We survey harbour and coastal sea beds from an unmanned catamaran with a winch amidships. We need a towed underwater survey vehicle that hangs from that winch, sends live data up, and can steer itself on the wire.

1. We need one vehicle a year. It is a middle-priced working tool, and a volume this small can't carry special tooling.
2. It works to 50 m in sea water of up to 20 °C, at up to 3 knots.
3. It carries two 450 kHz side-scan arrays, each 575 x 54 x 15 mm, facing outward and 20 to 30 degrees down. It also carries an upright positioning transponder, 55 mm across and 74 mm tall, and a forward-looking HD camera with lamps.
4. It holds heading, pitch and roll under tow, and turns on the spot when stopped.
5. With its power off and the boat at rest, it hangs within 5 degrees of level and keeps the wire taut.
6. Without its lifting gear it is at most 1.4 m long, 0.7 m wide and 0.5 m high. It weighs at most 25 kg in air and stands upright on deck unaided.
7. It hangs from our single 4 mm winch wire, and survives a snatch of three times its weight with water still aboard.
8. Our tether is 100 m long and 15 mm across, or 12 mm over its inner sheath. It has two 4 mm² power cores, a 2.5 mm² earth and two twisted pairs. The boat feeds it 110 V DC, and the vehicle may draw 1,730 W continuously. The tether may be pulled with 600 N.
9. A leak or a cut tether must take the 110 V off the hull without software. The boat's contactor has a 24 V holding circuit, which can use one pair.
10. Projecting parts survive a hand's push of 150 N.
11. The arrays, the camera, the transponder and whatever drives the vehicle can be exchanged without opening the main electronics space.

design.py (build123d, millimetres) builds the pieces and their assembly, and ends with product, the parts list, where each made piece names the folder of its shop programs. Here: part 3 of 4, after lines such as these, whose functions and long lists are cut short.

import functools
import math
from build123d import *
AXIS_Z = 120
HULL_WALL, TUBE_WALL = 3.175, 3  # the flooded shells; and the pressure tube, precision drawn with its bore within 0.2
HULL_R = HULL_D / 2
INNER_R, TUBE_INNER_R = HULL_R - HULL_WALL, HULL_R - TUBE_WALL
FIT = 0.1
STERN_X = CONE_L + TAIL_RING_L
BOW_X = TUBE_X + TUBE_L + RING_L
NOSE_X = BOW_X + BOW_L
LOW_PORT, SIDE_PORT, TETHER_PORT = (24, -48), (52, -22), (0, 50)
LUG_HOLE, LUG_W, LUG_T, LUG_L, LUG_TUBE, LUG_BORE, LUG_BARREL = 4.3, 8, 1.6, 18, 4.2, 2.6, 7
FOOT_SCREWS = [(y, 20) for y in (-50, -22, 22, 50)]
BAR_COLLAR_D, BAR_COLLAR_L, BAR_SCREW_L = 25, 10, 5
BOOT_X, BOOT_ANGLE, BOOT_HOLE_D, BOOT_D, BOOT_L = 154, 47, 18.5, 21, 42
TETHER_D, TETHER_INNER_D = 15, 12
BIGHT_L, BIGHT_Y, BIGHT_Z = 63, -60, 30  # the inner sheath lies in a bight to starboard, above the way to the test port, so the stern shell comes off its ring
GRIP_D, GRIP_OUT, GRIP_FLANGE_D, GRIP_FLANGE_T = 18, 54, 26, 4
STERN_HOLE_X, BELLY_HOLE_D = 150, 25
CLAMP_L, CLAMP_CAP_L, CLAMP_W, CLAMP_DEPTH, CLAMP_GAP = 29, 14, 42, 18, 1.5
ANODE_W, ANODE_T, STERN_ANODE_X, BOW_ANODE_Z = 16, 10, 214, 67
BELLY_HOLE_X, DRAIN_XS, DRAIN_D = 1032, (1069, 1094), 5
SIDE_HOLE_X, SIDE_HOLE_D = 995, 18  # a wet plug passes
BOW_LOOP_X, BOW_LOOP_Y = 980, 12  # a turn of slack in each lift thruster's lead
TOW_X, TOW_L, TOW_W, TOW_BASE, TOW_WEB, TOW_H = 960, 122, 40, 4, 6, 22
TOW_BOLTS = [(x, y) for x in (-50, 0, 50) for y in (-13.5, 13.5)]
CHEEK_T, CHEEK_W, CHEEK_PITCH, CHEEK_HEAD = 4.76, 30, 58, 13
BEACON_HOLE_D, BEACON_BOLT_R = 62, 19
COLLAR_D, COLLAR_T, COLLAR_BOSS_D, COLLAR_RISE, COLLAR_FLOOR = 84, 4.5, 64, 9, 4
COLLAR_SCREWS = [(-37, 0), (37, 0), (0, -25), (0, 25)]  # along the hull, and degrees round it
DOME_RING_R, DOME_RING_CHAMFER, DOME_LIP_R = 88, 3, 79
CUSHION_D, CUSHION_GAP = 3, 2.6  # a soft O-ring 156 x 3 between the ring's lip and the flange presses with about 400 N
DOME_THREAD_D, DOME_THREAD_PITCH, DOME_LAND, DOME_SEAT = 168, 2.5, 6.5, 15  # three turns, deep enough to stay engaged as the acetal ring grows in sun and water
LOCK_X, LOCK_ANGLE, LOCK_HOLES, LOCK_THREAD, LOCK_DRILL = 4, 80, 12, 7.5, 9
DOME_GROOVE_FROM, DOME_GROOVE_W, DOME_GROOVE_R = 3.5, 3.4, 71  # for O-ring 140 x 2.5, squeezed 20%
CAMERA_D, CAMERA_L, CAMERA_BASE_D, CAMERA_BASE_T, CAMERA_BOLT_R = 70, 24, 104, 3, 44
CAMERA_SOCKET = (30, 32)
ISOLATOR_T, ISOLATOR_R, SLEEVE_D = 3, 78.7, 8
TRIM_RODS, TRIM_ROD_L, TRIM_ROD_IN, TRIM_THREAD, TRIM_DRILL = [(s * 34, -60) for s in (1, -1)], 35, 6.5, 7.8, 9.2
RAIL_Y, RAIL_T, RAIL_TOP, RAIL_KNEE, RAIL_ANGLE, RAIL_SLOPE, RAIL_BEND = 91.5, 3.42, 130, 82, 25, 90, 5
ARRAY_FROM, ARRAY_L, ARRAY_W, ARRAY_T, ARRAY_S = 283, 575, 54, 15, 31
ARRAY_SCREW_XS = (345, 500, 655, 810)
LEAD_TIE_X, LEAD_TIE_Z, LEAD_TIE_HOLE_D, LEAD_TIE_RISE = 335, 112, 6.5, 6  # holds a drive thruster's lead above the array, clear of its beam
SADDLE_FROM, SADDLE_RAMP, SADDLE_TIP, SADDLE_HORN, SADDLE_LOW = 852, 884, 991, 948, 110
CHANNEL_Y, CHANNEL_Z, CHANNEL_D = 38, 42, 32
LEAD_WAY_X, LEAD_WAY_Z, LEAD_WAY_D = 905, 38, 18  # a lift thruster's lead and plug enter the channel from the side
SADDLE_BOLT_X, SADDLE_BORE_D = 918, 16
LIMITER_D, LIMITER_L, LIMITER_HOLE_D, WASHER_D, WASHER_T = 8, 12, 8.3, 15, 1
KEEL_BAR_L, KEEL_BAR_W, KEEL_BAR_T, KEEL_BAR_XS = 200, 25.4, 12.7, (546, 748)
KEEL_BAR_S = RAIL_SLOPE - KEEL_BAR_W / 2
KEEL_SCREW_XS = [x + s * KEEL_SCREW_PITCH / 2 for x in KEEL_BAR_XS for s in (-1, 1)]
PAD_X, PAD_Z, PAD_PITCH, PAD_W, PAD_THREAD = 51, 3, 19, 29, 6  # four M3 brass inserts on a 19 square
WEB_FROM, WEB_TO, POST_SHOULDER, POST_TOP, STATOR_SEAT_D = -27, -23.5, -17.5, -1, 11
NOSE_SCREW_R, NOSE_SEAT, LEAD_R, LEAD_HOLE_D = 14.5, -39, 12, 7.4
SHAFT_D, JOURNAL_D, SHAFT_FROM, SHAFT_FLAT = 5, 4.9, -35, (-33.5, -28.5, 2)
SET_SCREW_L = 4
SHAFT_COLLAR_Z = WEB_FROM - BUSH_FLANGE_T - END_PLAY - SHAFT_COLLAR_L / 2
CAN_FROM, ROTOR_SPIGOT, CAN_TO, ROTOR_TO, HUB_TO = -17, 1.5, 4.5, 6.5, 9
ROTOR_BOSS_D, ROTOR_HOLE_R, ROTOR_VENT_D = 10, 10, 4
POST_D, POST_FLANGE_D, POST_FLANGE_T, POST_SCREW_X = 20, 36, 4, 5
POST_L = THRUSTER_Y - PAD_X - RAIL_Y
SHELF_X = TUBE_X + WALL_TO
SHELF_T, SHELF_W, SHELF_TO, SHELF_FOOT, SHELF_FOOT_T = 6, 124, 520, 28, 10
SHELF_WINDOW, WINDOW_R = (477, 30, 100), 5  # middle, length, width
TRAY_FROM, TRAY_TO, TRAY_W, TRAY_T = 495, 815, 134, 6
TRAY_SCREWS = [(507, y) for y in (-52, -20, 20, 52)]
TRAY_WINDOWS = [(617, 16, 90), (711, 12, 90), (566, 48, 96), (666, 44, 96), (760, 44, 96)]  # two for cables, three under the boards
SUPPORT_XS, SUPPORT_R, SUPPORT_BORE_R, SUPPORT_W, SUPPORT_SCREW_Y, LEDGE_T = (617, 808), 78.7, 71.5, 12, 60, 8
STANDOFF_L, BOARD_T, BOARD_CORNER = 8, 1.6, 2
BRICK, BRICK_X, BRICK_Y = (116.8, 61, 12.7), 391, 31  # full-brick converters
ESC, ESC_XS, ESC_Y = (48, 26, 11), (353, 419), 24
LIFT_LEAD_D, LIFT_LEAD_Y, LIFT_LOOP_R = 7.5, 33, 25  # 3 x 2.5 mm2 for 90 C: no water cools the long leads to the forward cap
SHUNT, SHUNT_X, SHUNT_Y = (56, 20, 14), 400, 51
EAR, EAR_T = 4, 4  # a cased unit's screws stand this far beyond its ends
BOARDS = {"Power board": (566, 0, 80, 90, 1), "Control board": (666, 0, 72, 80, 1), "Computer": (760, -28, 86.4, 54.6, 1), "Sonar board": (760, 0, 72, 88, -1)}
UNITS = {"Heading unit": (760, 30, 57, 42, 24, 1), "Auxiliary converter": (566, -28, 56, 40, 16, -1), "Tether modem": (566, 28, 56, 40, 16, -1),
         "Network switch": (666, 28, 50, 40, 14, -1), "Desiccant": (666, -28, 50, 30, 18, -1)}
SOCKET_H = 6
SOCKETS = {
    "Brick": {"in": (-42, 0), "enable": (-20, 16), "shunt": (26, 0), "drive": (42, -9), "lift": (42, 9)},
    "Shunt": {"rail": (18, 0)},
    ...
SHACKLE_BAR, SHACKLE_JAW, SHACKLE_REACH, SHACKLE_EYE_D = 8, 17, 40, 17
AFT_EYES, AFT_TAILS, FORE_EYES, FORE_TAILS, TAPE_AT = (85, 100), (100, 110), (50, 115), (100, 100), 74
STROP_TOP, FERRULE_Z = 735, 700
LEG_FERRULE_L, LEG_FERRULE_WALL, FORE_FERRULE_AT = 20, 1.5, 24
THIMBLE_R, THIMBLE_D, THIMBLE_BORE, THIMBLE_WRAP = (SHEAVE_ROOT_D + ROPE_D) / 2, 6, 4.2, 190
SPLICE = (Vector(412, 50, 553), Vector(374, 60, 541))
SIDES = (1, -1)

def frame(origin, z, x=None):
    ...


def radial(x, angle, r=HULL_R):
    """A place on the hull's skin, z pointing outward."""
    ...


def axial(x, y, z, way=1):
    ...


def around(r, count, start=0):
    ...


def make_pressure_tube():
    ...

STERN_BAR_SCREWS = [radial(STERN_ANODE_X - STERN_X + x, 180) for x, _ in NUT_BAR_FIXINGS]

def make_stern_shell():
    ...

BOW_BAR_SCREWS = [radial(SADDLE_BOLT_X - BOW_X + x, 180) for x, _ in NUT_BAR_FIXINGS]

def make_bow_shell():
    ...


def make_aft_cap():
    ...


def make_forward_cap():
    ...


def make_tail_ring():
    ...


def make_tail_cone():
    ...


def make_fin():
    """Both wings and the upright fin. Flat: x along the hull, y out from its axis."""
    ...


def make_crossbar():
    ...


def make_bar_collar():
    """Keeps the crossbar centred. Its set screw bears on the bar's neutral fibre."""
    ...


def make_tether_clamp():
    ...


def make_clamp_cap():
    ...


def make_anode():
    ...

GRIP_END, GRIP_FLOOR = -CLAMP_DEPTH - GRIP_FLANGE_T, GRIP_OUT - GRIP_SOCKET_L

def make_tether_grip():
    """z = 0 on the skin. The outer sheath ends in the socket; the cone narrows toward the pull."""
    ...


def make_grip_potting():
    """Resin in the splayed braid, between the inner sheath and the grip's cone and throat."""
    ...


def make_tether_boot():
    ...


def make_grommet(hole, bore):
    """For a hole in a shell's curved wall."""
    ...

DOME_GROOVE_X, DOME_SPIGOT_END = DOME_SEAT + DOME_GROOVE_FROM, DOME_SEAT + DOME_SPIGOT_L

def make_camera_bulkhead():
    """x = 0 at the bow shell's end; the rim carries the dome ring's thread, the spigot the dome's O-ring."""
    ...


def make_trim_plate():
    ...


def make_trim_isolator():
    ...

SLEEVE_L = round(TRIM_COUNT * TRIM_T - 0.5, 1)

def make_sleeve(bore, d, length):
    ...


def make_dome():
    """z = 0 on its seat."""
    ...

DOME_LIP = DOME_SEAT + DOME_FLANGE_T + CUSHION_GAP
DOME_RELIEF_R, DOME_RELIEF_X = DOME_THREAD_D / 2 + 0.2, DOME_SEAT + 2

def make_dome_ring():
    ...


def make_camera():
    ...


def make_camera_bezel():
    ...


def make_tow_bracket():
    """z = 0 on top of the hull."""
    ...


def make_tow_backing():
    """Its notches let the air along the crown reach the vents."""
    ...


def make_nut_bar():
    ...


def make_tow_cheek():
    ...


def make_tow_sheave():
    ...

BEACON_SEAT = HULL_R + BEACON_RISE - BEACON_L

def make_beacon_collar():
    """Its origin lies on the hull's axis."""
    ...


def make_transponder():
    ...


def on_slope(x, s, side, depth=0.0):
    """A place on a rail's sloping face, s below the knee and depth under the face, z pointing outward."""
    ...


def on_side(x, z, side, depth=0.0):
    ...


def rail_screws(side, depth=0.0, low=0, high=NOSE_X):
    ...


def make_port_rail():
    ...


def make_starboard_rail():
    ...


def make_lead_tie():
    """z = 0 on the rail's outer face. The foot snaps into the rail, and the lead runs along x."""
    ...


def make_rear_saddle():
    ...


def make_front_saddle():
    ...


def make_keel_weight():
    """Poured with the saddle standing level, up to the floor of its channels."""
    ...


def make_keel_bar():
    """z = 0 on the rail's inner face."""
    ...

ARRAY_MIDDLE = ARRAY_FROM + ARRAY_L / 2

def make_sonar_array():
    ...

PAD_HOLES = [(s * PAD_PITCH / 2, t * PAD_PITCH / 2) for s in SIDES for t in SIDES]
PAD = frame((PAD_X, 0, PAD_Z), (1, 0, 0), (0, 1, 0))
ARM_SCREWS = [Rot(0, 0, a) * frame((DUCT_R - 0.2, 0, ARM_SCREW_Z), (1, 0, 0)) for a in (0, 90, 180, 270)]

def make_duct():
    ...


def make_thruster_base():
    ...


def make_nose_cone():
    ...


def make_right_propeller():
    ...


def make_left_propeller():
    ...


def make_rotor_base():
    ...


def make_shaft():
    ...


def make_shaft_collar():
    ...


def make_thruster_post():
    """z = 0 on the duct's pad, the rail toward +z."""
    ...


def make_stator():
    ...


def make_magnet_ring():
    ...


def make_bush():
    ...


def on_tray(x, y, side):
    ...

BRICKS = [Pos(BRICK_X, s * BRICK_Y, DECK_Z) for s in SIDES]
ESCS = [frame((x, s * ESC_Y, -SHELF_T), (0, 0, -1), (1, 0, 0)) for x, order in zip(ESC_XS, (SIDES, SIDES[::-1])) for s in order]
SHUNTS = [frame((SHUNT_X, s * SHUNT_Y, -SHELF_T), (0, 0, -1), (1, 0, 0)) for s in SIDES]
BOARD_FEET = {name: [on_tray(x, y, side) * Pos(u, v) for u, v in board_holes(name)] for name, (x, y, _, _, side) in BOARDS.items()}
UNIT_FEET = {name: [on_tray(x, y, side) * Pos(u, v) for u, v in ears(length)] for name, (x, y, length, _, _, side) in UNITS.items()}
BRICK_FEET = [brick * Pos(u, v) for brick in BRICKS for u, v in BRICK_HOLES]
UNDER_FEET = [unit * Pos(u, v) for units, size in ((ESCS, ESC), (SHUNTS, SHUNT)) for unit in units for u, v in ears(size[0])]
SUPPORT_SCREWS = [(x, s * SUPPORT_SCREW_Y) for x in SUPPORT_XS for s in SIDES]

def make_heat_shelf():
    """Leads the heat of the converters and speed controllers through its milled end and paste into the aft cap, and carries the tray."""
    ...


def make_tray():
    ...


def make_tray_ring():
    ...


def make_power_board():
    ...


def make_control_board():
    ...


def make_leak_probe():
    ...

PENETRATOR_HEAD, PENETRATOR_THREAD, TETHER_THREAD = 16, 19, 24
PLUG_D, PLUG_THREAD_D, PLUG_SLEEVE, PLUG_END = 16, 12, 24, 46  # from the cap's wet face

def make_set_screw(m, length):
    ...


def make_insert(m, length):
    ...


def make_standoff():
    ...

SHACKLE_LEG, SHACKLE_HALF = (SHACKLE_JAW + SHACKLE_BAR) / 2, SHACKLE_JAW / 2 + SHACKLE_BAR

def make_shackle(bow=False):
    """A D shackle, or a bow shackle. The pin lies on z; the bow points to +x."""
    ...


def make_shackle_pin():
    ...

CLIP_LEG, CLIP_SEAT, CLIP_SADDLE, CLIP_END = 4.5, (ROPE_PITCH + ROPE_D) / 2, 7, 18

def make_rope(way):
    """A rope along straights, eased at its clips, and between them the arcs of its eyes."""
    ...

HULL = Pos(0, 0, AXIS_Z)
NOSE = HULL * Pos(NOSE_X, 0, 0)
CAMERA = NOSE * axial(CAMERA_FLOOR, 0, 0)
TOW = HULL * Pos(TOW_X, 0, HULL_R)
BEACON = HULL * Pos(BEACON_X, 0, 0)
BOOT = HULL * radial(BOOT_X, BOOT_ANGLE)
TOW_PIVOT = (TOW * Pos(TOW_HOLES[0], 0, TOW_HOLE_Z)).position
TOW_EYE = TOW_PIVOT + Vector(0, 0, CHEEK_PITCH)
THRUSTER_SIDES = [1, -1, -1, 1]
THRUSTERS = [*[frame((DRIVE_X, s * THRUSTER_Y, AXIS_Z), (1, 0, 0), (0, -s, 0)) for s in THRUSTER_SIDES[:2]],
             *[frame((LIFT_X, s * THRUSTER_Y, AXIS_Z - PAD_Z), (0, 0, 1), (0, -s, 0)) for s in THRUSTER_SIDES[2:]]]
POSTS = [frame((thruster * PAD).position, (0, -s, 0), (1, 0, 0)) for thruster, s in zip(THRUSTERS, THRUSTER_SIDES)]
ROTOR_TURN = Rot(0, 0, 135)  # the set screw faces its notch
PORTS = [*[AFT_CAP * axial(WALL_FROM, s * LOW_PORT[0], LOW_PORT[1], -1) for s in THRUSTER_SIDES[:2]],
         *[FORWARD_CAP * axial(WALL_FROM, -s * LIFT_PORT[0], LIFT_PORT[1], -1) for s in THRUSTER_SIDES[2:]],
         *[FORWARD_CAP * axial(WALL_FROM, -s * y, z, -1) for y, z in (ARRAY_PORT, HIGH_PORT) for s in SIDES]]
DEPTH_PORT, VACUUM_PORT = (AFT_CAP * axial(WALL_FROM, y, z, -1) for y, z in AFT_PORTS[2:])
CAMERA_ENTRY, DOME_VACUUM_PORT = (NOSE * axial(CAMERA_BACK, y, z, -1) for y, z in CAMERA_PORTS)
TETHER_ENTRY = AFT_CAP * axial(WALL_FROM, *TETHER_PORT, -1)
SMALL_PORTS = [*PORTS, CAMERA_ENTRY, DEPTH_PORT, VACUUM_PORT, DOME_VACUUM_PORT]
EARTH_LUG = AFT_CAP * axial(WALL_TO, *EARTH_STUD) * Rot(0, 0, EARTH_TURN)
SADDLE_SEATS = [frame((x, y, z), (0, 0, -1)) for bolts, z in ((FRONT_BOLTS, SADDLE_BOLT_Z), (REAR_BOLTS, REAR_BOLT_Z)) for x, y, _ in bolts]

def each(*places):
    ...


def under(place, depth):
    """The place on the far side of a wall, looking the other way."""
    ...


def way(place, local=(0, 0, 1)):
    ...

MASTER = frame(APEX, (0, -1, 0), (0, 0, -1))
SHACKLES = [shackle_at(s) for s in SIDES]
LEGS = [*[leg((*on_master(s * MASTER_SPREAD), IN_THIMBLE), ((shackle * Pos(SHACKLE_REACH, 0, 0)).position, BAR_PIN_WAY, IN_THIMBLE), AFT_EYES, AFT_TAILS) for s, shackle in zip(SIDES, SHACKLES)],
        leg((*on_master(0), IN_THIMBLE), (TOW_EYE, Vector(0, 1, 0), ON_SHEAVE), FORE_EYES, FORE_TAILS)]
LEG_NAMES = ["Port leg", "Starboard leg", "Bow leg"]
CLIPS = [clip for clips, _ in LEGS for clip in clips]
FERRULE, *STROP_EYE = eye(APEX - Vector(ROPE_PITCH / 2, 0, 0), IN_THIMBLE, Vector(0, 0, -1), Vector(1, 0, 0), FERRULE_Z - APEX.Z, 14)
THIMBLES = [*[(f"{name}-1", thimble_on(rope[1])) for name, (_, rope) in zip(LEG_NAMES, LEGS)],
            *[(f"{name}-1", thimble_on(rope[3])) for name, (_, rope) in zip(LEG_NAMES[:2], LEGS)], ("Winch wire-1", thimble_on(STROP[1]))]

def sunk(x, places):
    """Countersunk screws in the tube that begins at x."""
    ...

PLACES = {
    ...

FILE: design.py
    "Camera bulkhead": [NOSE], "Dome ring": [NOSE], "Dome": [NOSE * axial(DOME_SEAT, 0, 0)], "Dome seal": [NOSE * axial(DOME_GROOVE_X + DOME_GROOVE_W / 2, 0, 0)],
    "Dome cushion": [NOSE * axial(DOME_LIP - CUSHION_GAP / 2, 0, 0)], "Lock screw": [NOSE * radial(LOCK_X, LOCK_ANGLE, DOME_RING_R)],
    "Camera": [CAMERA], "Camera bezel": [CAMERA], "Camera screw": [CAMERA * Pos(x, y, CAMERA_BASE_T) for x, y in around(CAMERA_BOLT_R, 3, 90)],
    "Tow bracket": [TOW], "Tow backing": [TOW * Pos(0, 0, -HULL_WALL)], "Bracket screw": [TOW * Pos(x, y, TOW_BASE) for x, y in TOW_BOLTS],
    "Tow cheek": [frame(TOW_PIVOT + Vector(0, s * TOW_WEB / 2, 0), (0, s, 0), (-s, 0, 0)) for s in SIDES], "Tow sheave": [frame(TOW_EYE, (0, 1, 0))],
    "Tow bolt": [frame(p - Vector(0, TOW_WEB / 2 + CHEEK_T, 0), (0, -1, 0)) for p in (TOW_PIVOT, TOW_EYE)],
    "Tow nut": [frame(p + Vector(0, TOW_WEB / 2 + CHEEK_T, 0), (0, 1, 0), (1, 0, 0)) for p in (TOW_PIVOT, TOW_EYE)],
    "Beacon collar": [BEACON], "Transponder": [BEACON * Pos(0, 0, BEACON_SEAT)],
    "Beacon screw": [under(BEACON * Pos(x, y, BEACON_SEAT), COLLAR_FLOOR) for x, y in around(BEACON_BOLT_R, 3)],
    "Collar screw": [BEACON * radial(x, a, HULL_R + COLLAR_T - 0.5) for x, a in COLLAR_SCREWS],
    "Front saddle": [Pos()], "Keel weight": [Pos()], "Rear saddle": [Pos()], "Port rail": [Pos()], "Starboard rail": [Pos()],
    "Nut bar": [HULL * radial(x, 180, INNER_R) for x in (SADDLE_BOLT_X, STERN_ANODE_X)], "Nut bar screw": sunk(BOW_X, BOW_BAR_SCREWS) + sunk(STERN_X, STERN_BAR_SCREWS),
    "Saddle sleeve": [seat * Pos(0, 0, -LIMITER_L) for seat in SADDLE_SEATS], "Saddle washer": SADDLE_SEATS, "Saddle screw": [seat * Pos(0, 0, WASHER_T) for seat in SADDLE_SEATS],
    "Saddle insert": [p for ends in ((0, SADDLE_FROM), (SADDLE_FROM, NOSE_X)) for s in SIDES for p in rail_screws(s, RAIL_T, *ends)],
    "Rail screw": [p for s in SIDES for p in rail_screws(s)],
    "Sonar array": [on_slope(ARRAY_MIDDLE, ARRAY_S, s) for s in SIDES], "Array screw": [under(on_slope(x, ARRAY_S, s), RAIL_T) for s in SIDES for x in ARRAY_SCREW_XS],
    "Keel bar": [on_slope(x, KEEL_BAR_S, s, RAIL_T) for s in SIDES for x in KEEL_BAR_XS], "Keel screw": [on_slope(x, KEEL_BAR_S, s) for s in SIDES for x in KEEL_SCREW_XS],
    "Lead tie": [on_side(LEAD_TIE_X, LEAD_TIE_Z, s) for s in SIDES],
    "Thruster post": POSTS, "Post screw": [post * Pos(s * POST_SCREW_X, 0, POST_L + RAIL_T) for post in POSTS for s in SIDES],
    "Pad screw": [post * Pos(x, y, POST_FLANGE_T) for post in POSTS for x, y in PAD_HOLES],
    "Duct": THRUSTERS, "Pad insert": each(*[PAD * Pos(x, y) for x, y in PAD_HOLES]), "Thruster base": THRUSTERS, "Nose cone": THRUSTERS, "Stator": THRUSTERS, "Arm screw": each(*ARM_SCREWS),
    "Nose screw": each(*[frame((0, s * NOSE_SCREW_R, NOSE_SEAT), (0, 0, -1)) for s in SIDES]), "Bush": each(under(Pos(0, 0, WEB_FROM), 0), Pos(0, 0, POST_TOP)),
    "Shaft": each(ROTOR_TURN), "Rotor base": THRUSTERS, "Magnet ring": THRUSTERS, "Shaft collar": each(ROTOR_TURN * Pos(0, 0, SHAFT_COLLAR_Z)),
    "Set screw": each(ROTOR_TURN * axial(SHAFT_FLAT[2] + SET_SCREW_L, 0, SHAFT_COLLAR_Z)),
    "Right propeller": THRUSTERS[1:3], "Left propeller": THRUSTERS[::3], "Propeller screw": each(*[Pos(s * ROTOR_HOLE_R, 0, HUB_TO) for s in SIDES]),
    "Heat shelf": [HULL], "Tray": [HULL], "Tray ring": [HULL * Pos(x, 0, 0) for x in SUPPORT_XS],
    "Shelf screw": [HULL * axial(SHELF_X + SHELF_FOOT_T, y, z) for y, z in FOOT_SCREWS], "Tray screw": [HULL * Pos(x, y, TRAY_T) for x, y in TRAY_SCREWS],
    "Ring insert": [HULL * Pos(x, y, 0) for x, y in SUPPORT_SCREWS], "Ring screw": [HULL * Pos(x, y, TRAY_T) for x, y in SUPPORT_SCREWS],
    "Main converter": [HULL * p for p in BRICKS], "Converter screw": [HULL * p * Pos(0, 0, BRICK[2]) for p in BRICK_FEET],
    "Speed controller": [HULL * p for p in ESCS], "Shunt regulator": [HULL * p for p in SHUNTS],
    **{name: [HULL * on_tray(x, y, side) * Pos(0, 0, STANDOFF_L)] for name, (x, y, _, _, side) in BOARDS.items()},
    **{name: [HULL * on_tray(x, y, side)] for name, (x, y, _, _, _, side) in UNITS.items()},
    "Standoff": [HULL * p for feet in BOARD_FEET.values() for p in feet],
    "Board screw": [HULL * p * Pos(0, 0, STANDOFF_L + BOARD_T) for feet in BOARD_FEET.values() for p in feet],
    "Unit screw": [HULL * p * Pos(0, 0, EAR_T) for feet in (UNDER_FEET, *UNIT_FEET.values()) for p in feet],
    "Leak probe": [HULL * Pos(SUPPORT_XS[0] + SUPPORT_W / 2, 0, 1.5 - SUPPORT_R)],
    "Shackle": SHACKLES, "Master shackle": [MASTER], "Shackle pin": [*SHACKLES, MASTER], **{name: [Pos()] for name in (*LEG_NAMES, "Winch wire")},
    "Clip bolt": CLIPS, "Clip saddle": CLIPS, "Clip nut": [clip * Pos(0, s * CLIP_LEG, CLIP_SEAT + CLIP_SADDLE) for clip in CLIPS for s in SIDES],
    "Rope tape": [clip * Pos(-TAPE_AT, 0, 0) for clip in CLIPS[:4]], "Ferrule": [FERRULE],
    "Leg ferrule": [clip * Pos(-behind, 0, 0) for clips, behind in ((CLIPS[:4], TAPE_AT), (CLIPS[4:], FORE_FERRULE_AT)) for clip in clips], "Thimble": [place for _, place in THIMBLES],
}


def copies(name, shape):
    return [place * shape for place in PLACES[name]]


# ---------------------------------------------------------------- cables
def run(*corners, d):
    """A cable's way along straight lines between corners, bent at 3.3 diameters."""
    points = [Vector(c) for c in corners]
    legs = [b - a for a, b in zip(points, points[1:])]
    out = [(points[0], legs[0].normalized())]
    for p, a, b in zip(points[1:], legs, legs[1:]):
        u, v = a.normalized(), b.normalized()
        cut = 3.3 * d * math.tan(math.radians(u.get_angle(v)) / 2)
        out += [(p - u * cut, u), (p + v * cut, v)] if cut > 0.01 else [(p, u)]
    out.append((points[-1], legs[-1].normalized()))
    return [out[0], *[b for a, b in zip(out, out[1:]) if (b[0] - a[0]).length > 0.2]]


def draped(before, points, after):
    """A free length of cable through points, between two stretches that are laid."""
    row = [before[-1][0], *map(Vector, points), after[0][0]]
    return [*before, *[(p, ((p - a).normalized() + (b - p).normalized()).normalized()) for a, p, b in zip(row, row[1:], row[2:])], *after]


def looped(before, side, shift, *corners, d, r=None):
    """Goes on from a laid stretch through one turn of slack toward side, which ends shifted clear of its start, and then by the corners."""
    start, along = before[-1]
    side, shift, r = Vector(side), Vector(shift), r or 3.5 * d
    turn = [(start + (along * math.sin(a) + side * (1 - math.cos(a))) * r + shift * k / 4, along * math.cos(a) + side * math.sin(a)) for k, a in ((k, k * math.pi / 2) for k in range(1, 4))]
    return [*before, *turn, *run(start + shift, start + shift + along * 2 * d, *corners, d=d)]


def cable(d, finish, through):
    return {"d": d, "finish": finish, "through": [["hull", [round(v, 2) for v in p], [round(v, 4) for v in t]] for p, t in through]}


def lead(d, finish, *corners):
    return cable(d, finish, run(*corners, d=d))


def at(place, z=0.0, x=0.0, y=0.0):
    return (place * Pos(x, y, z)).position


def socket(name, key, number=1):
    """The mouth of a socket."""
    kind = {"Main converter": "Brick", "Speed controller": "ESC", "Shunt regulator": "Shunt"}.get(name, name)
    height = {"Brick": BRICK[2], "ESC": ESC[2], "Shunt": SHUNT[2]}.get(kind) or (UNITS[name][4] if name in UNITS else BOARD_T)
    return at(PLACES[name][number - 1], height + SOCKET_H * (name not in ("Power board", "Control board")), *SOCKETS[kind][key])


def level(p, z):
    """Straight above or below p, z from the hull's axis."""
    return Vector(p.X, p.Y, AXIS_Z + z)


def jumper(d, finish, a, b, z):
    """From one socket to another on the same side, at z from the hull's axis."""
    return lead(d, finish, a, level(a, z), level(b, z), b)


def crossing(d, finish, a, za, window, zb, b):
    """From a socket on one side, through a window at (x, y), to a socket on the other."""
    hole = Vector(*window, 0)
    return lead(d, finish, a, level(a, za), level(hole, za), level(hole, zb), level(b, zb), b)


def poles(wire):
    """Plus and minus side by side. wire takes the colour and the shift across the hull."""
    return [wire(finish, Vector(0, s * 2.2, 0)) for s, finish in zip(SIDES, ("red plastic", "black plastic"))]


def motor_leads(k):
    """From a speed controller to its socket in a cap, and from the wet plug through the flooded shell into the stator."""
    s, port, thruster, esc = THRUSTER_SIDES[k], PORTS[k], THRUSTERS[k], socket("Speed controller", "motor", k + 1)
    hole, tail = Vector(STERN_HOLE_X if k < 2 else BELLY_HOLE_X, s * 4, AXIS_Z - HULL_R - 2), at(port, -PENETRATOR_THREAD)
    plug, outlet = (at(port, PLUG_END), at(port, PLUG_END + 12)), (hole + Vector(0, 0, 38), hole)
    if k < 2:
        dry = lead(6, "black rubber", esc, level(esc, LOW_PORT[1]), tail)
        wet = run(*plug, *outlet, d=6)
        free = [(STERN_HOLE_X + 2, s * 24, 14), (170, s * 84, 22), (215, s * 110, 66), (262, s * 106, 102)]
    else:
        ahead = run(esc, level(esc, LOW_PORT[1]), (at(port, -138 - s * 32).X, s * LIFT_LEAD_Y, AXIS_Z + LOW_PORT[1]), d=LIFT_LEAD_D)
        dry = cable(LIFT_LEAD_D, "black rubber", looped(ahead, (0, -s, 0), (0, 0, -LIFT_LEAD_D - 1), at(port, -62), tail, d=LIFT_LEAD_D, r=LIFT_LOOP_R))
        wet = looped(run(*plug, (BOW_LOOP_X, s * BOW_LOOP_Y, tail.Z), d=6), (0, 0, 1), (0, -s * 7, 0), *outlet, d=6)
        free = [(BELLY_HOLE_X - 3, s * 24, 18), (1020, s * 62, 24), (1001, s * 84, 25), (982, s * 71, 22), (973, s * 46, 28), (957, s * 41, 37)]
    entry = run(at(thruster, -50.5, 31), at(thruster, -36.5, LEAD_R), at(thruster, POST_SHOULDER, LEAD_R), d=6)
    if k < 2:
        tie = at(PLACES["Lead tie"][k], LEAD_TIE_RISE)
        entry = draped(run(tie - Vector(16, 0, 0), tie + Vector(16, 0, 0), d=6), [], entry)
    else:
        y = s * (CHANNEL_Y + 3)
        entry = draped(run((LEAD_WAY_X + 35, y, LEAD_WAY_Z - 3), (LEAD_WAY_X, y, LEAD_WAY_Z - 3), (LEAD_WAY_X, s * 76, LEAD_WAY_Z), d=6), [(897, s * 104, 47)], entry)
    return [dry, cable(6, "black rubber", draped(wet, free, entry))]


def array_leads(k):
    """From the sonar board to its socket in the forward cap, and from the wet plug through the bow's side to an array."""
    s, port, plug = SIDES[k], PORTS[4 + k], socket("Sonar board", ("port", "starboard")[k])
    end = at(PLACES["Sonar array"][k], ARRAY_T / 2, ARRAY_L / 2)
    slack = level(plug, -38), (728, plug.Y, AXIS_Z - 38), (728, s * 62, AXIS_Z - 16), (785, s * 62, AXIS_Z - 16)
    wet = looped(run(at(port, PLUG_END), at(port, PLUG_END + 26), d=6), (0, 0, 1), (0, s * 7, 0), (SIDE_HOLE_X, s * 52, AXIS_Z), (SIDE_HOLE_X, s * (HULL_R + 1.5), AXIS_Z), d=6)
    return [lead(6, "black rubber", plug, *slack, at(port, -30), at(port, -PENETRATOR_THREAD)),
            cable(6, "black rubber", draped(wet, [(SIDE_HOLE_X + 1, s * 106, 110), (980, s * 117, 80), (925, s * 104, 58)], run(end + Vector(12, 0, 0), end, d=6)))]


def bow_leads(key, port, slack, loop_at, *corners):
    """From the computer to a socket in the forward cap, and from the wet plug to a unit in the bow, each with slack."""
    plug = socket("Computer", key)
    return [lead(5, "black rubber", plug, level(plug, slack[0][2]), *[(x, y, AXIS_Z + z) for x, y, z in slack], at(port, -32), at(port, -PENETRATOR_THREAD)),
            cable(5, "black rubber", looped(run(at(port, PLUG_END), at(port, loop_at), d=5), (0, 0, -1), (0, -math.copysign(6, port.position.Y), 0), *corners, d=5, r=28))]

# Supply rails
#   110 V DC, 25 A, unearthed: from the boat's isolated step-up converter, 32 A breaker and two-pole contactor through the tether (2 x 4 mm2, to 100 m) to the power board.
#     It reaches only the inputs of the three isolating converters: no wire or track joins it to the low-voltage side.
#     The tether's earth core bonds the hull to the boat's sea earth. An insulation monitor on the boat measures both poles against that core, and opens the contactor under 50 kohm.
#     The contactor is the stop: it cuts all drives. Its 24 V holding circuit runs through the boat's stop button, the monitor and the tether's second pair to a relay on the control board,
#     which the leak probe opens without software. A leak or a cut tether so takes the 110 V off the hull, until it is reset on the boat.
#     Through 100 m, four motors at their rating (1,730 W) leave 94 V at 18 A; at their peak (2,060 W), 90 V at 23 A. All converters run from 66 V.
#     Each main converter has its own 20 A fuse (11 A at peak), and the auxiliary one a 2 A fuse, so the computer and the link outlive a fault in a drive.
#   16 V, 75 A each side (60 A at peak): from the two main converters by pairs of 3.3 mm2 wires to the speed controllers of that side. A shunt regulator on each rail takes the braking energy.
#   12 V, 3 A and 5 V, 4 A: from the auxiliary converter; 12 V to control board, sonar board, modem and the transponder's plug, 5 V to computer and switch.
# Loads and inputs
#   Each thruster motor (25 A, 30 A peak; no brake, no encoder): its own sensorless speed controller, by a lead of 3 x 1.5 mm2 (3 x 2.5 along the dry tube) and a 30 A wet plug; a pulse lead from the control board.
#   Leak probe and depth sensor: control board. It reads tether voltage, current and temperature from the main converters' isolated bus, eases the throttles at 80 C, and switches both off on a lost link.
#   Camera with its lamps, transponder, heading unit, sonar board: computer. Arrays: sonar board. Computer: switch, modem, the tether's twisted pair.
# All other leads are sheathed and hold all their cores. Those to the forward cap have slack to draw it out and unplug it.
# The wet plugs pass the shells' holes, and the six forward leads have slack for the bow to stand 150 ahead of its cap.
def cables():
    power, control, computer, auxiliary = (functools.partial(socket, name) for name in ("Power board", "Control board", "Computer", "Auxiliary converter"))
    brick, esc = functools.partial(socket, "Main converter"), functools.partial(socket, "Speed controller")
    inside, splice = at(TETHER_ENTRY, -TETHER_THREAD), (SPLICE[1] - SPLICE[0]).normalized()
    joint, gap, front, window = (SPLICE[0] + SPLICE[1]) / 2, TRAY_WINDOWS[0][0], TRAY_WINDOWS[1][0], SHELF_WINDOW[0]
    probe, depth, beacon = at(PLACES["Leak probe"][0], 3.5, 3), at(DEPTH_PORT, -PENETRATOR_THREAD), at(PLACES["Transponder"][0], -10)
    feeds = [(brick(key, 1 if s > 0 else 2), esc("power", k + 1)) for k, (s, key) in enumerate(zip(THRUSTER_SIDES, ("drive", "drive", "lift", "lift")))]
    camera_in, camera = at(CAMERA_ENTRY, -PENETRATOR_THREAD), at(CAMERA, CAMERA_BASE_T + SOCKET_H, *CAMERA_SOCKET)
    earth, data, loop = (inside + Vector(0, y, z) for y, z in ((0, 3.1), (1.2, -3.3), (-1.2, -3.3)))
    lug, bight = (at(EARTH_LUG, LUG_TUBE / 2 + FIT, LUG_L - LUG_W / 2 + more) for more in (0, 15))
    return [
        # the tether goes on to the boat, lashed to the winch wire
        cable(TETHER_D, "#1450c8 plastic", [(Vector(528, 15, STROP_TOP), Vector(-0.25, 0.08, -1).normalized()), (Vector(494, 27, 636), Vector(-0.52, 0.17, -0.84)), (SPLICE[0] - splice * 6, splice), (joint, splice)]),
        *[cable(d, "black rubber", [(SPLICE[0] + splice * back, splice), (SPLICE[1] - splice * back, splice)]) for d, back in ((30, 6), (22, -2))],
        *[lead(10, "yellow plastic", at(port, -52), at(port, -28)) for port in PORTS[2:4]],
        cable(TETHER_D, "black rubber", [(joint, splice), (SPLICE[1] + splice * 8, splice), (Vector(300, 80, 468), Vector(-0.62, 0.2, -0.76)), (Vector(222, 108, 345), Vector(-0.5, 0.2, -0.84)), (Vector(172, 125, 270), Vector(-0.45, 0, -0.89)),
                                     *run(at(BOOT, GRIP_OUT + 3), at(BOOT, GRIP_FLOOR), d=TETHER_D)]),
        lead(TETHER_INNER_D, "black rubber", at(BOOT, GRIP_FLOOR), at(BOOT, GRIP_END - 16), *[(BOOT_X + x, BIGHT_Y, AXIS_Z + BIGHT_Z) for x in (0, BIGHT_L)], at(TETHER_ENTRY, 45), inside),
        *poles(lambda finish, by: lead(4.2, finish, inside + by, level(power("in") + by, TETHER_PORT[1]), power("in") + by)),
        lead(3.4, "#7ab428 plastic", earth, earth + Vector(20, 0, 0), (earth.X + 20, bight.Y, bight.Z), bight, lug),
        lead(2.2, "white plastic", data, data + Vector(20, 0, 0), (window, 8, AXIS_Z + 44), (window, 8, AXIS_Z - 36), level(socket("Tether modem", "line"), -36), socket("Tether modem", "line")),
        lead(2.2, "orange plastic", loop, loop + Vector(20, 0, 0), loop + Vector(50, -8, 0), level(loop + Vector(90, -8, 0), 57), level(control("interlock"), 57), control("interlock")),
        *[wire for k, key in ((1, "port"), (2, "starboard")) for wire in poles(lambda finish, by: jumper(3.2, finish, power(key) + by, brick("in", k) + by, 46))],
        *[wire for a, b in feeds for wire in poles(lambda finish, by: crossing(3.6, finish, a + by, 40, (window, a.Y + by.Y), -38, b + by))],
        *[crossing(3.6, "grey plastic", brick("shunt", k), 40, (window + 6, s * BRICK_Y), -46, socket("Shunt regulator", "rail", k)) for k, s in enumerate(SIDES, 1)],
        *[part for k in range(4) for part in motor_leads(k)],
        *[crossing(2, "white plastic", control(f"esc{k + 1}"), 32, (gap, control(f"esc{k + 1}").Y), -42, esc("signal", k + 1)) for k in range(4)],
        *[jumper(2, "white plastic", control("enable"), brick("enable", k), 52) for k in (1, 2)],
        crossing(3, "red plastic", power("auxiliary"), 32, (gap, -34), -36, auxiliary("in")),
        crossing(2.5, "red plastic", control("power"), 32, (gap, -40), -33, auxiliary("control")),
        crossing(3, "red plastic", computer("power"), 34, (front, -26), -40, auxiliary("computer")),
        crossing(2, "red plastic", computer("beacon"), 30, (front, -32), -36, auxiliary("beacon")),
        jumper(2.5, "red plastic", auxiliary("modem"), socket("Tether modem", "power"), -33),
        jumper(2.5, "red plastic", auxiliary("switch"), socket("Network switch", "power"), -33),
        jumper(2.5, "red plastic", auxiliary("sonar"), socket("Sonar board", "power"), -36),
        jumper(3, "blue plastic", socket("Tether modem", "network"), socket("Network switch", "modem"), -35),
        crossing(3, "blue plastic", computer("network"), 34, (front, -4), -34, socket("Network switch", "computer")),
        crossing(3, "grey plastic", computer("sonar"), 40, (front, 8), -30, socket("Sonar board", "data")),
        jumper(3, "grey plastic", computer("link"), control("link"), 34),
        jumper(3, "grey plastic", computer("heading"), socket("Heading unit", "data"), 46),
        lead(2, "white plastic", control("leak"), level(control("leak"), 28), (front, -38, AXIS_Z + 28), (front, -38, AXIS_Z - 62), probe + Vector(30, 0, 6), probe + Vector(10, 0, 0), probe),
        lead(2, "white plastic", control("depth"), level(control("depth"), 38), (window + 7, 44, AXIS_Z + 38), (window + 7, 44, AXIS_Z - 32), (SHUNT_X + 30, 60, AXIS_Z - 32), (SHUNT_X - 40, depth.Y, AXIS_Z - 32), depth + Vector(16, 0, 0), depth),
        *[part for k in range(2) for part in array_leads(k)],
        *bow_leads("camera", PORTS[6], [(732, -18, 53), (732, 26, 53), (785, 26, 53)], 78, (1010, 26, AXIS_Z + 14), at(CAMERA_ENTRY, 45), camera_in),
        lead(3, "yellow plastic", camera_in, camera_in + Vector(13, 0, 0), (camera_in.X + 13, camera.Y, camera.Z), camera),
        *bow_leads("beacon", PORTS[7], [(718, -38, 44), (718, -6, 60), (775, -6, 60)], 78, (1015, -20, AXIS_Z - 12), level(beacon, -12), beacon),
    ]


# ---------------------------------------------------------------- order of assembly
def named(name, numbers=None):
    return [f"{name}-{k}" for k in numbers or range(1, len(PLACES[name]) + 1)]


def put(name, numbers=None, travel=30, local=(0, 0, 1)):
    """Steps that bring copies in along an axis of their own; those that come the same way share a step."""
    steps = {}
    for k in numbers or range(1, len(PLACES[name]) + 1):
        steps.setdefault(tuple(round(v, 5) + 0.0 for v in way(PLACES[name][k - 1], local)), []).append(f"{name}-{k}")
    return [{"put": batch, "from": list(direction), "travel": travel} for direction, batch in steps.items()]


def first(name, number=1):
    return {"put": [f"{name}-{number}"]}


def bring(what, direction, travel):
    return {"put": [what], "from": [round(v, 5) for v in direction], "travel": travel}


def batch(k, count):
    return range(k * count + 1, (k + 1) * count + 1)


def propeller_of(k):
    return ("Left propeller-1", "Right propeller-1", "Right propeller-2", "Left propeller-2")[k]


ROTOR_PARTS = ["Shaft", "Rotor base", "Magnet ring", "Shaft collar", "Set screw", "Propeller screw"]
CASE_PARTS = ["Duct", "Pad insert", "Thruster base", "Nose cone", "Stator", "Bush", "Arm screw", "Nose screw"]


def of_thruster(k, names):
    return [copy for name in names for copy in named(name, batch(k, len(PLACES[name]) // len(THRUSTERS)))]


def thruster_group(k):
    return {"group": f"thruster {k + 1}", "steps": [{"put": [*of_thruster(k, CASE_PARTS + ROTOR_PARTS), propeller_of(k)]}, *put("Thruster post", [k + 1]), *put("Pad screw", batch(k, 4))]}


def port_steps(numbers):
    fittings = [*named("Motor socket"), *named("Signal socket"), "Penetrator-1", "Depth sensor-1", *named("Vacuum plug")]
    return [*put("Port seal", numbers, 60), {"put": [fittings[k - 1] for k in numbers], "from": list(way(SMALL_PORTS[numbers[0] - 1])), "travel": 70}, *put("Port nut", numbers, 45)]


def order():
    fore, aft, up = (1, 0, 0), (-1, 0, 0), (0, 0, 1)
    return [
        *[thruster_group(k) for k in range(4)],
        *[{"group": f"support {k + 1}", "steps": [first("Tray ring", k + 1), *put("Ring insert", batch(k, 2), 12), *([bring("Leak probe-1", fore, 10)] if k == 0 else [])]} for k in range(2)],
        {"group": "tray", "steps": [
            first("Tray"), bring("@support 1", fore, 220), bring("@support 2", fore, 30), *put("Ring screw", travel=14), *put("Standoff"),
            *[step for name in (*BOARDS, *UNITS) for step in put(name, travel=20)], *put("Board screw", travel=12), *put("Unit screw", range(len(UNDER_FEET) + 1, len(PLACES["Unit screw"]) + 1), 20)]},
        {"group": "shelf", "steps": [first("Heat shelf"), *put("Speed controller"), *put("Shunt regulator"), *put("Unit screw", batch(0, len(UNDER_FEET)))]},
        {"group": "core", "steps": [
            first("Aft cap"), *port_steps([1, 2, 10, 11]), *put("Tether seal", travel=60), *put("Tether penetrator", travel=70), *put("Tether nut", travel=40), *put("Cap seal", [1, 2]),
            *put("Earth lug"), *put("Earth washer"), *put("Earth screw"),
            bring("@shelf", fore, 40), *put("Shelf screw"), *put("Main converter"), *put("Converter screw"), bring("@tray", up, 40), *put("Tray screw")]},
        {"group": "forward cap", "steps": [first("Forward cap"), *port_steps([3, 4, 5, 6, 7, 8]), *put("Cap seal", [3, 4])]},
        {"group": "camera", "steps": [
            first("Camera bulkhead"), *port_steps([9, 12]), {"put": ["Camera-1", "Camera bezel-1"], "from": list(fore), "travel": 40}, *put("Camera screw"), *put("Dome seal"), *put("Dome", travel=40), *put("Dome cushion", travel=100), bring("Dome ring-1", fore, 120), *put("Lock screw"),
            *put("Anode", [2]), *put("Anode screw"), *put("Trim rod"), bring("Trim isolator-1", aft, 60), *put("Trim sleeve", travel=60),
            *[bring(plate, aft, 60) for plate in (*named("Trim plate"), "Trim isolator-2")], *put("Trim nut")]},
        {"group": "beacon", "steps": [first("Beacon collar"), *put("Transponder", travel=90), *put("Beacon screw")]},
        {"group": "bow", "steps": [
            first("Bow shell"), {"put": ["Tow backing-1"], "path": [[0, 0, -20], [-180, 0, 0]]}, *put("Tow bracket"), *put("Bracket screw"), *put("Tow cheek", local=(0, 1, 0)), bring("Tow sheave-1", up, 40), *put("Tow bolt"), *put("Tow nut"),
            {"put": ["Nut bar-1"], "path": [[0, 0, 20], [-100, 0, 0]]}, *put("Nut bar screw", [1, 2]), bring("@beacon", up, 90), *put("Collar screw"),
            bring("@camera", fore, 90), *put("Hull screw", batch(4, 6))]},
        {"group": "grip", "steps": [first("Tether grip"), {"put": ["Grip potting-1"], "in_place": "poured"}]},
        {"group": "clamp", "steps": [first("Tether clamp"), *put("Clamp insert", [1, 2])]},
        {"group": "clamp cap", "steps": [first("Clamp cap"), *put("Clamp insert", [3, 4])]},
        {"group": "stern", "steps": [
            first("Stern shell"), {"put": ["Nut bar-2"], "path": [[0, 0, 20], [100, 0, 0]]}, *put("Nut bar screw", [3, 4]), *put("Anode", [1]), *put("Anode bolt"),
            bring("@clamp", aft, 60), *put("Clamp screw"), bring("@clamp cap", fore, 130),
            {"put": ["@grip"], "path": [list(way(BOOT, (0, 0, -GRIP_OUT - CLAMP_DEPTH - 2))), [140, 0, 0]]}, *put("Tether boot", travel=60)]},
        {"group": "cone", "steps": [first("Tail cone"), *put("Cone insert")]},
        {"group": "tail", "steps": [first("Tail ring"), bring("Crossbar-1", (0, 1, 0), 320), *put("Bar collar", travel=170), *put("Bar screw"), bring("@cone", aft, 70), *put("Cone screw", travel=55)]},
        {"group": "rear saddle", "steps": [first("Rear saddle"), *put("Saddle insert", range(1, 7))]},
        {"group": "front saddle", "steps": [first("Front saddle"), *put("Saddle insert", range(7, 13)), {"put": ["Keel weight-1"], "in_place": "poured"}]},
        *[{"group": f"rail {k + 1}", "steps": [first(name), *put("Sonar array", [k + 1]), *put("Array screw", batch(k, 4)), *put("Keel bar", batch(k, 2), local=(0, 0, -1)), *put("Keel screw", batch(k, 4))]}
          for k, name in enumerate(("Port rail", "Starboard rail"))],
        {"group": "frame", "steps": [
            {"put": ["@rail 1"]}, bring("@rear saddle", (0, -1, 0), 40), bring("@front saddle", (0, -1, 0), 40), *put("Rail screw", batch(0, 6)), bring("@rail 2", (0, -1, 0), 40), *put("Rail screw", batch(1, 6)),
            *[step for k, s in enumerate(THRUSTER_SIDES) for step in (bring(f"@thruster {k + 1}", (0, s, 0), 30), *put("Post screw", batch(k, 2), 20))]]},
        {"put": ["@core"]}, bring("Pressure tube-1", fore, 560), *put("Hull screw", batch(1, 6)), bring("@forward cap", fore, 50), *put("Hull screw", batch(2, 6)),
        # The bow stands 150 ahead with the frame under it and the leads fed through its holes: the six forward plugs are mated and checked on the open cap
        *put("Motor plug", [3, 4], 60), *put("Signal plug", travel=60), bring("@bow", fore, 150), *put("Hull screw", batch(3, 6)),
        # the lead's free end is fed out through the stern shell as that goes on, and is spliced to the tether last
        bring("@stern", aft, 40), *put("Hull screw", batch(0, 6)), *put("Clamp bolt", travel=75),
        bring("@frame", (0, 0, -1), 120), *put("Saddle sleeve", travel=55), *put("Saddle washer", travel=55), *put("Saddle screw", travel=55),
        *put("Motor plug", [1, 2], 290), *put("Lead tie"), *put("Grommet"), *put("Belly grommet"),
        bring("@tail", aft, 50), *put("Tail screw"), *put("Fin", travel=80, local=(0, 1, 0)), *put("Fin screw", travel=70),
        # the rigger holds the master shackle, threads each rope through its ferrules and thimbles, swages the ferrules, and mouses each pin with wire
        *put("Shackle", local=(1, 0, 0)), *put("Shackle pin", [1, 2], 45), *put("Master shackle", local=(1, 0, 0)), *put("Shackle pin", [3], 45),
        *[{"put": [f"{name}-1"], "in_place": "threaded"} for name in (*LEG_NAMES, "Winch wire")],
        *[{"put": [thimble], "along": rope} for thimble, (rope, _) in zip(named("Thimble"), THIMBLES)],
        *[{"put": named("Leg ferrule", batch(k, 2)), "along": f"{name}-1"} for k, name in enumerate(LEG_NAMES)], *put("Ferrule", travel=60, local=(-1, 0, 0)),
        *put("Clip bolt", local=(0, 0, -1)), *put("Clip saddle"), *put("Clip nut"), {"put": named("Rope tape"), "in_place": "wound"},
    ]


def made(material, finish, **more):
    return {"material": material, "finish": finish, **more}


def bought(what, material, finish, grams, **more):
    return {"bought": what, "material": material, "finish": finish, "grams": grams, **more}


def stainless(size):
    return {"bought": size, "material": "stainless steel 316", "finish": "stainless steel"}


def thread(male, d, pitch, start, end):
    return {"male": male, "d": d, "pitch": pitch, "from": list(start), "to": list(end)}


def port_thread(m, length=PENETRATOR_THREAD):
    return [thread(True, m, 1.5, (0, 0, 0), (0, 0, -length))]


ALLOY, SHEET, NYLON, ACETAL, STEEL = "aluminium 6061-T6", "aluminium 5052-H32", "PA12", "acetal (POM)", "stainless steel 316"
GOLD, BLACK, BLUE = "#e6a80a anodised aluminium", "#26262a anodised aluminium", "#1468c8 paint"
MADE = {
    **{name: made(ALLOY, GOLD) for name in ("Pressure tube", "Stern shell", "Bow shell")},
    **{name: made(ALLOY, BLACK) for name in ("Aft cap", "Forward cap", "Tow bracket")},
    "Camera bulkhead": made(ALLOY, BLACK, threads=[thread(True, DOME_THREAD_D, DOME_THREAD_PITCH, (DOME_LAND - 1, 0, 0), (DOME_SEAT, 0, 0))]),
    "Dome ring": made(ACETAL, "#26262a plastic", threads=[thread(False, DOME_THREAD_D, DOME_THREAD_PITCH, (DOME_LAND, 0, 0), (DOME_RELIEF_X, 0, 0))]),
    **{name: made(ALLOY, "anodised aluminium") for name in ("Crossbar", "Bar collar", "Tow backing", "Nut bar", "Thruster post", "Tether grip")},
    **{name: made(SHEET, "#5c5e60 anodised aluminium") for name in ("Port rail", "Starboard rail")},
    "Fin": made("G10 laminate", BLUE), "Tow cheek": made(SHEET, BLACK), "Heat shelf": made(ALLOY, "aluminium"),
    **{name: made(STEEL, "stainless steel") for name in ("Trim plate", "Tow sheave")}, "Keel bar": made(STEEL, "#5c5e60 paint"),
    **{name: made(NYLON, "#38383c plastic") for name in ("Tail cone", "Front saddle", "Rear saddle", "Tray ring", "Tether clamp", "Clamp cap")},
    "Beacon collar": made(NYLON, "black plastic"), "Dome": made("acrylic", "clear"), "Tail ring": made(ACETAL, "#26262a plastic"),
    **{name: made(ACETAL, "white plastic") for name in ("Tray", "Trim isolator")},
    "Power board": made("FR4", "green"), "Control board": made("FR4", "green"),
}
THRUSTER = "flooded ducted thruster, T200 type, brushless outer-rotor motor, 76 mm propeller, 50 N, 16 V 25 A, 30 A peak"
CAMERA_UNIT = "1080p 60 fps H.264 USB camera with ring of 12 LED lamps, 5 V 2.5 W"
WET_POLES = {"Motor": "3 poles 30 A", "Signal": "6 poles 3 A"}
BOUGHT = {
    "Duct": bought(THRUSTER, "PC", "black plastic", 140), "Pad insert": bought(THRUSTER, "brass", "brass", 0.3, threads=[thread(False, 3, 0.5, (0, 0, 0), (0, 0, -PAD_THREAD))]),
    "Thruster base": bought(THRUSTER, "PC", "black plastic", 22), "Nose cone": bought(THRUSTER, "PC", "black plastic", 11),
    **{name: bought(THRUSTER, "PC", "#2a64d2 plastic", 17) for name in ("Right propeller", "Left propeller")},
    "Stator": bought(THRUSTER, "copper", "copper", 48), "Magnet ring": bought(THRUSTER, "steel", "nickel", 46), "Rotor base": bought(THRUSTER, "aluminium", "anodised aluminium", 12),
    **{name: bought(THRUSTER, STEEL, "stainless steel", grams) for name, grams in (("Shaft", 6), ("Shaft collar", 4), ("Set screw", 0.2), ("Propeller screw", 0.5), ("Arm screw", 0.6), ("Nose screw", 0.7))},
    "Bush": bought(THRUSTER, "PPS-GF40", "dark grey plastic", 0.3),  # a bearing grade that takes up no water
    "Camera": bought(CAMERA_UNIT, "ABS", "black plastic", 110), "Camera bezel": bought(CAMERA_UNIT, "aluminium", "chrome", 18),
    "Transponder": bought("acoustic positioning transponder 55 x 74, 12 V 0.6 W, 300 m", "polyurethane", "black rubber", 300, threads=[thread(False, 4, 0.7, (x, y, 0), (x, y, 9)) for x, y in around(BEACON_BOLT_R, 3)]),
    "Sonar array": bought("side-scan sonar array 450 kHz, potted, with lead", "potted polymer", "#1e50b4 plastic", 560, threads=[thread(False, 4, 0.7, (x - ARRAY_MIDDLE, 0, 0), (x - ARRAY_MIDDLE, 0, 9)) for x in ARRAY_SCREW_XS]),
    "Tether boot": bought("adhesive-lined heat-shrink sleeve 24/8, 42 long", "polyolefin", "#e6d23c rubber", 4),
    "Keel weight": bought("epoxy casting resin filled with tungsten powder, 90% by weight, 7.4 g/cm3", "epoxy resin", "dark grey plastic", 1066),
    "Grip potting": bought("epoxy socketing resin", "epoxy resin", "black plastic", 3),
    "Saddle sleeve": bought(f"stainless spacer sleeve 5.3 x {LIMITER_D} x {LIMITER_L}", STEEL, "stainless steel", 2.7),
    "Saddle washer": bought(f"large washer ISO7093 M5, {WASHER_D} x {WASHER_T}, 316", STEEL, "stainless steel", 1.2),
    "Earth lug": bought("bare ring terminal 2.5 mm2, M4", "copper, tinned", "tin", 1.2),
    "Grommet": bought("split cable grommet, 7 mm bore, for an 18 mm hole in a 3 mm wall", "rubber CR", "black rubber", 2),
    "Belly grommet": bought("split cable grommet, 19 mm bore, for a 25 mm hole in a 3 mm wall", "rubber CR", "black rubber", 2),
    "Lead tie": bought("releasable cable tie for a 6 mm lead, with snap-in foot for a 6.5 mm hole in a 3.4 mm plate", "PA12", "black plastic", 1),
    "Main converter": bought("full-brick DC-DC converter 110 V (66 to 160) to 16 V 75 A, 96%, isolated 2250 V, with PMBus and remote pin on its output side, runs while that pin is low", "aluminium", "black plastic", 220),
    "Speed controller": bought("sensorless brushless speed controller 7 to 26 V 35 A, reversing, in aluminium case", "aluminium", "blue paint", 30),
    "Shunt regulator": bought("shunt regulator for a 16 V rail, clamps at 17.5 V, 15 A in pulses, with 2200 uF, in aluminium case", "aluminium", "black paint", 30),
    "Computer": bought("single-board computer 86.4 x 54.6 with plug-on interface card, 5 V 2 A", "FR4", "green plastic", 55),
    "Sonar board": bought("side-scan sonar transceiver board 450 kHz, 12 V 0.5 A", "FR4", "green plastic", 70),
    "Heading unit": bought("attitude and heading unit 57 x 42 x 24, 5 V 0.1 A", "aluminium", "orange paint", 55),
    "Auxiliary converter": bought("DC-DC converter 110 V (66 to 160) to 12 V 3 A and 5 V 4 A, isolated 2250 V", "aluminium", "aluminium", 70),
    "Tether modem": bought("two-wire Ethernet extender 100 Mbit/s, transformer-coupled, 12 V 0.25 A", "ABS", "black plastic", 40),
    "Network switch": bought("three-port Ethernet switch, 5 V 0.2 A", "ABS", "grey plastic", 30),
    "Desiccant": bought("silica gel cartridge 20 g", "PP", "white plastic", 28),
    "Leak probe": bought("self-adhesive leak probe, 5 V", "FR4", "red plastic", 1),
    **{f"{use} socket": bought(f"underwater bulkhead socket M10, {poles}, with pigtail", "aluminium", BLACK, 10, threads=[*port_thread(10), thread(True, PLUG_THREAD_D, 1, (0, 0, PENETRATOR_HEAD), (0, 0, PENETRATOR_HEAD / 2))]) for use, poles in WET_POLES.items()},
    **{f"{use} plug": bought(f"underwater cable plug, keyed, {poles}, moulded on its lead", "polyurethane", "black rubber", 8, threads=[thread(False, PLUG_THREAD_D, 1, (0, 0, PENETRATOR_HEAD / 2 + 1), (0, 0, PENETRATOR_HEAD))]) for use, poles in WET_POLES.items()},
    "Anode": bought("zinc bar anode 50 x 16 x 10, two holes at 34", "zinc", "zinc", 48),
    "Trim sleeve": bought(f"nylon spacer sleeve 5.3 x {SLEEVE_D} x {SLEEVE_L}", "PA6", "white plastic", 1),
    "Penetrator": bought("cable penetrator M10, compression gland for 5 to 6 mm cable", "aluminium", "#a02020 anodised aluminium", 8, threads=port_thread(10)),
    "Tether penetrator": bought("cable penetrator M20, compression gland for 12 mm cable", "aluminium", "#a02020 anodised aluminium", 30, threads=port_thread(20, TETHER_THREAD)),
    "Depth sensor": bought("depth sensor 30 bar in M10 bulkhead fitting, I2C, 3.3 to 5 V", "aluminium", "#a02020 anodised aluminium", 12, threads=port_thread(10)),
    "Vacuum plug": bought("vacuum test port M10 with plug", "aluminium", "#a02020 anodised aluminium", 11, threads=port_thread(10)),
    **{name: {"bought": f"ORING {size}", "material": "rubber NBR"} for name, size in (("Cap seal", "150x2.5"), ("Dome seal", "140x2.5"), ("Port seal", "11x1.5"), ("Tether seal", "22x1.5"))},
    "Dome cushion": {"bought": "ORING 156x3", "material": "silicone"},  # 50 Shore A
    **{name: bought(f"{kind} shackle 8 mm, 316, working load 600 kg", STEEL, "stainless steel", 50, threads=[thread(False, 8, 1.25, (0, 0, -SHACKLE_JAW / 2), (0, 0, -SHACKLE_HALF))]) for name, kind in (("Shackle", "D"), ("Master shackle", "bow"))},
    **{name: bought(f"wire rope 4 mm, 7 x 19, 316, breaks at 9 kN, {length} long", "stainless steel wire rope", "#77736c steel", round(0.062 * length), flexible=True) for name, length in zip((*LEG_NAMES, "Winch wire"), (1040, 1040, 910, 295))},
    "Shackle pin": bought("screw pin M8 for a shackle, 316", STEEL, "stainless steel", 18, threads=[thread(True, 8, 1.25, (0, 0, 2 - SHACKLE_JAW / 2), (0, 0, -SHACKLE_HALF))]),
    "Clip bolt": bought("U-bolt M4 of a DIN 741 wire rope clip, 316", STEEL, "stainless steel", 5, threads=[thread(True, 4, 0.7, (0, s * CLIP_LEG, CLIP_END), (0, s * CLIP_LEG, CLIP_SEAT)) for s in SIDES]),
    "Clip saddle": bought("saddle of a DIN 741 wire rope clip, 316", STEEL, "stainless steel", 10),
    "Rope tape": bought("whipping of green PVC tape", "PVC", "#0c7058 plastic", 2),
    "Ferrule": bought("swaged ferrule for 4 mm rope", "copper", "blackened steel", 14),
    "Leg ferrule": bought("swaged copper ferrule for 4 mm stainless rope, size 4.5 of EN 13411-3", "copper", "blackened steel", 7),
    "Thimble": bought(f"tube thimble for 4 mm wire rope, {2 * THIMBLE_R - THIMBLE_D:g} inside, 316", STEEL, "stainless steel", 4.6),
    "Standoff": bought("brass board pillar M3 x 8, with a 6 mm stud", "brass", "brass", 1.7, threads=[thread(True, 3, 0.5, (0, 0, 0), (0, 0, -6)), thread(False, 3, 0.5, (0, 0, STANDOFF_L), (0, 0, STANDOFF_L - 6))]),
    **{name: {"bought": f"INSERT {size}"} for name, size in (("Cone insert", "M4x8"), ("Saddle insert", "M4x6"), ("Ring insert", "M4x6"), ("Clamp insert", "M4x6"))},
    # Stainless screws go into aluminium with anti-seize paste; saddle screws (3 N m), bar screws, keel screws and trim rods with thread locker instead.
    # No liquid locker comes near the thrusters or the dome, whose plastics it cracks: the pad screws are bought with a dry nylon locking patch (DIN 267-28), and take 0.5 N m.
    # The seats of the earth lug, the anodes and one hull screw at each joint are scraped bare, which bonds all hull pieces to the earth core and the anodes
    **{name: stainless(size) for name, size in {
        "Port nut": "ISO4035 M10", "Tether nut": "ISO4035 M20x1.5", "Earth screw": "ISO7380 M4x8", "Earth washer": "DIN137 M4", "Tow nut": "ISO7040 M6", "Clip nut": "ISO10511 M4", "Bar screw": f"ISO4026 M4x{BAR_SCREW_L}", "Hull screw": "ISO10642 M4x10", "Fin screw": "TAPPING 4.2x22",
        "Tail screw": "ISO10642 M4x12", "Trim rod": f"ROD M5x{TRIM_ROD_L}", "Trim nut": "ISO7040 M5", "Nut bar screw": "ISO10642 M4x12",
        "Clamp screw": "ISO10642 M4x10", "Clamp bolt": "ISO4762 M4x45", "Anode screw": "ISO7380 M5x16", "Anode bolt": "ISO7380 M5x20", "Lock screw": "ISO7380 M3x10",
        "Cone screw": "ISO4762 M4x45", "Camera screw": "ISO7380 M3x8", "Bracket screw": "ISO7380 M5x16", "Tow bolt": "ISO4762 M6x25", "Beacon screw": "ISO4762 M4x10", "Collar screw": "ISO7380 M3x8",
        "Saddle screw": "ISO4762 M5x25", "Rail screw": "ISO7380 M4x10", "Array screw": "ISO7380 M4x10", "Keel screw": "ISO7380 M4x10", "Post screw": "ISO7380 M4x10", "Pad screw": "ISO4017 M3x10",
        "Shelf screw": "ISO4762 M4x16", "Tray screw": "ISO4762 M4x12", "Ring screw": "ISO4762 M4x12", "Converter screw": "ISO4762 M3x18",
        "Board screw": "ISO7380 M3x6", "Unit screw": "ISO4762 M3x10"}.items()},
}


if __name__ == "__main__":
    assembly = Compound(children=[
        *copies("Pressure tube", make_pressure_tube()),  # Pressure tube
        *copies("Aft cap", make_aft_cap()),  # Aft cap
        *copies("Forward cap", make_forward_cap()),  # Forward cap
        *copies("Stern shell", make_stern_shell()),  # Stern shell
        *copies("Bow shell", make_bow_shell()),  # Bow shell
        *copies("Tail ring", make_tail_ring()),  # Tail ring
        *copies("Tail cone", make_tail_cone()),  # Tail cone
        *copies("Fin", make_fin()),  # Fin
        *copies("Crossbar", make_crossbar()),  # Crossbar
        *copies("Bar collar", make_bar_collar()),  # Bar collar
        *copies("Tether grip", make_tether_grip()),  # Tether grip
        *copies("Grip potting", make_grip_potting()),  # Grip potting
        *copies("Tether clamp", make_tether_clamp()),  # Tether clamp
        *copies("Clamp cap", make_clamp_cap()),  # Clamp cap
        *copies("Camera bulkhead", make_camera_bulkhead()),  # Camera bulkhead
        *copies("Dome", make_dome()),  # Dome
        *copies("Dome ring", make_dome_ring()),  # Dome ring
        *copies("Trim plate", make_trim_plate()),  # Trim plate
        *copies("Trim isolator", make_trim_isolator()),  # Trim isolator
        *copies("Tow bracket", make_tow_bracket()),  # Tow bracket
        *copies("Tow backing", make_tow_backing()),  # Tow backing
        *copies("Tow cheek", make_tow_cheek()),  # Tow cheek
        *copies("Tow sheave", make_tow_sheave()),  # Tow sheave
        *copies("Beacon collar", make_beacon_collar()),  # Beacon collar
        *copies("Front saddle", make_front_saddle()),  # Front saddle
        *copies("Keel weight", make_keel_weight()),  # Keel weight
        *copies("Keel bar", make_keel_bar()),  # Keel bar
        *copies("Rear saddle", make_rear_saddle()),  # Rear saddle
        *copies("Port rail", make_port_rail()),  # Port rail
        *copies("Starboard rail", make_starboard_rail()),  # Starboard rail
        *copies("Nut bar", make_nut_bar()),  # Nut bar
        *copies("Thruster post", make_thruster_post()),  # Thruster post
        *copies("Duct", make_duct()),  # Duct
        *copies("Pad insert", make_insert(3, PAD_THREAD)),  # Pad insert
        *copies("Thruster base", make_thruster_base()),  # Thruster base
        *copies("Nose cone", make_nose_cone()),  # Nose cone
        *copies("Right propeller", make_right_propeller()),  # Right propeller
        *copies("Left propeller", make_left_propeller()),  # Left propeller
        *copies("Rotor base", make_rotor_base()),  # Rotor base
        *copies("Shaft", make_shaft()),  # Shaft
        *copies("Shaft collar", make_shaft_collar()),  # Shaft collar

        *copies("Heat shelf", make_heat_shelf()),  # Heat shelf
        *copies("Tray", make_tray()),  # Tray
        *copies("Tray ring", make_tray_ring()),  # Tray ring
        *copies("Power board", make_power_board()),  # Power board
        *copies("Control board", make_control_board()),  # Control board
        *copies("Stator", make_stator()),  # Stator
        *copies("Magnet ring", make_magnet_ring()),  # Magnet ring
        *copies("Bush", make_bush()),  # Bush
        *copies("Camera", make_camera()),  # Camera
        *copies("Camera bezel", make_camera_bezel()),  # Camera bezel
        *copies("Transponder", make_transponder()),  # Transponder
        *copies("Sonar array", make_sonar_array()),  # Sonar array
        *copies("Tether boot", make_tether_boot()),  # Tether boot
        *copies("Grommet", make_grommet(SIDE_HOLE_D, 7)),  # Grommet
        *copies("Belly grommet", make_grommet(BELLY_HOLE_D, 19)),  # Belly grommet
        *copies("Lead tie", make_lead_tie()),  # Lead tie
        *copies("Leak probe", make_leak_probe()),  # Leak probe
        *copies("Anode", make_anode()),  # Anode
        *copies("Trim sleeve", make_sleeve(5.3, SLEEVE_D, SLEEVE_L)),  # Trim sleeve
        *copies("Standoff", make_standoff()),  # Standoff
        *copies("Set screw", make_set_screw(3, SET_SCREW_L)),  # Set screw
        *copies("Shackle", make_shackle()),  # Shackle
        *copies("Shackle pin", make_shackle_pin()),  # Shackle pin
        *copies("Master shackle", make_shackle(bow=True)),  # Master shackle
        *copies("Port leg", make_rope(LEGS[0][1])),  # Port leg
        *copies("Starboard leg", make_rope(LEGS[1][1])),  # Starboard leg
        *copies("Bow leg", make_rope(LEGS[2][1])),  # Bow leg
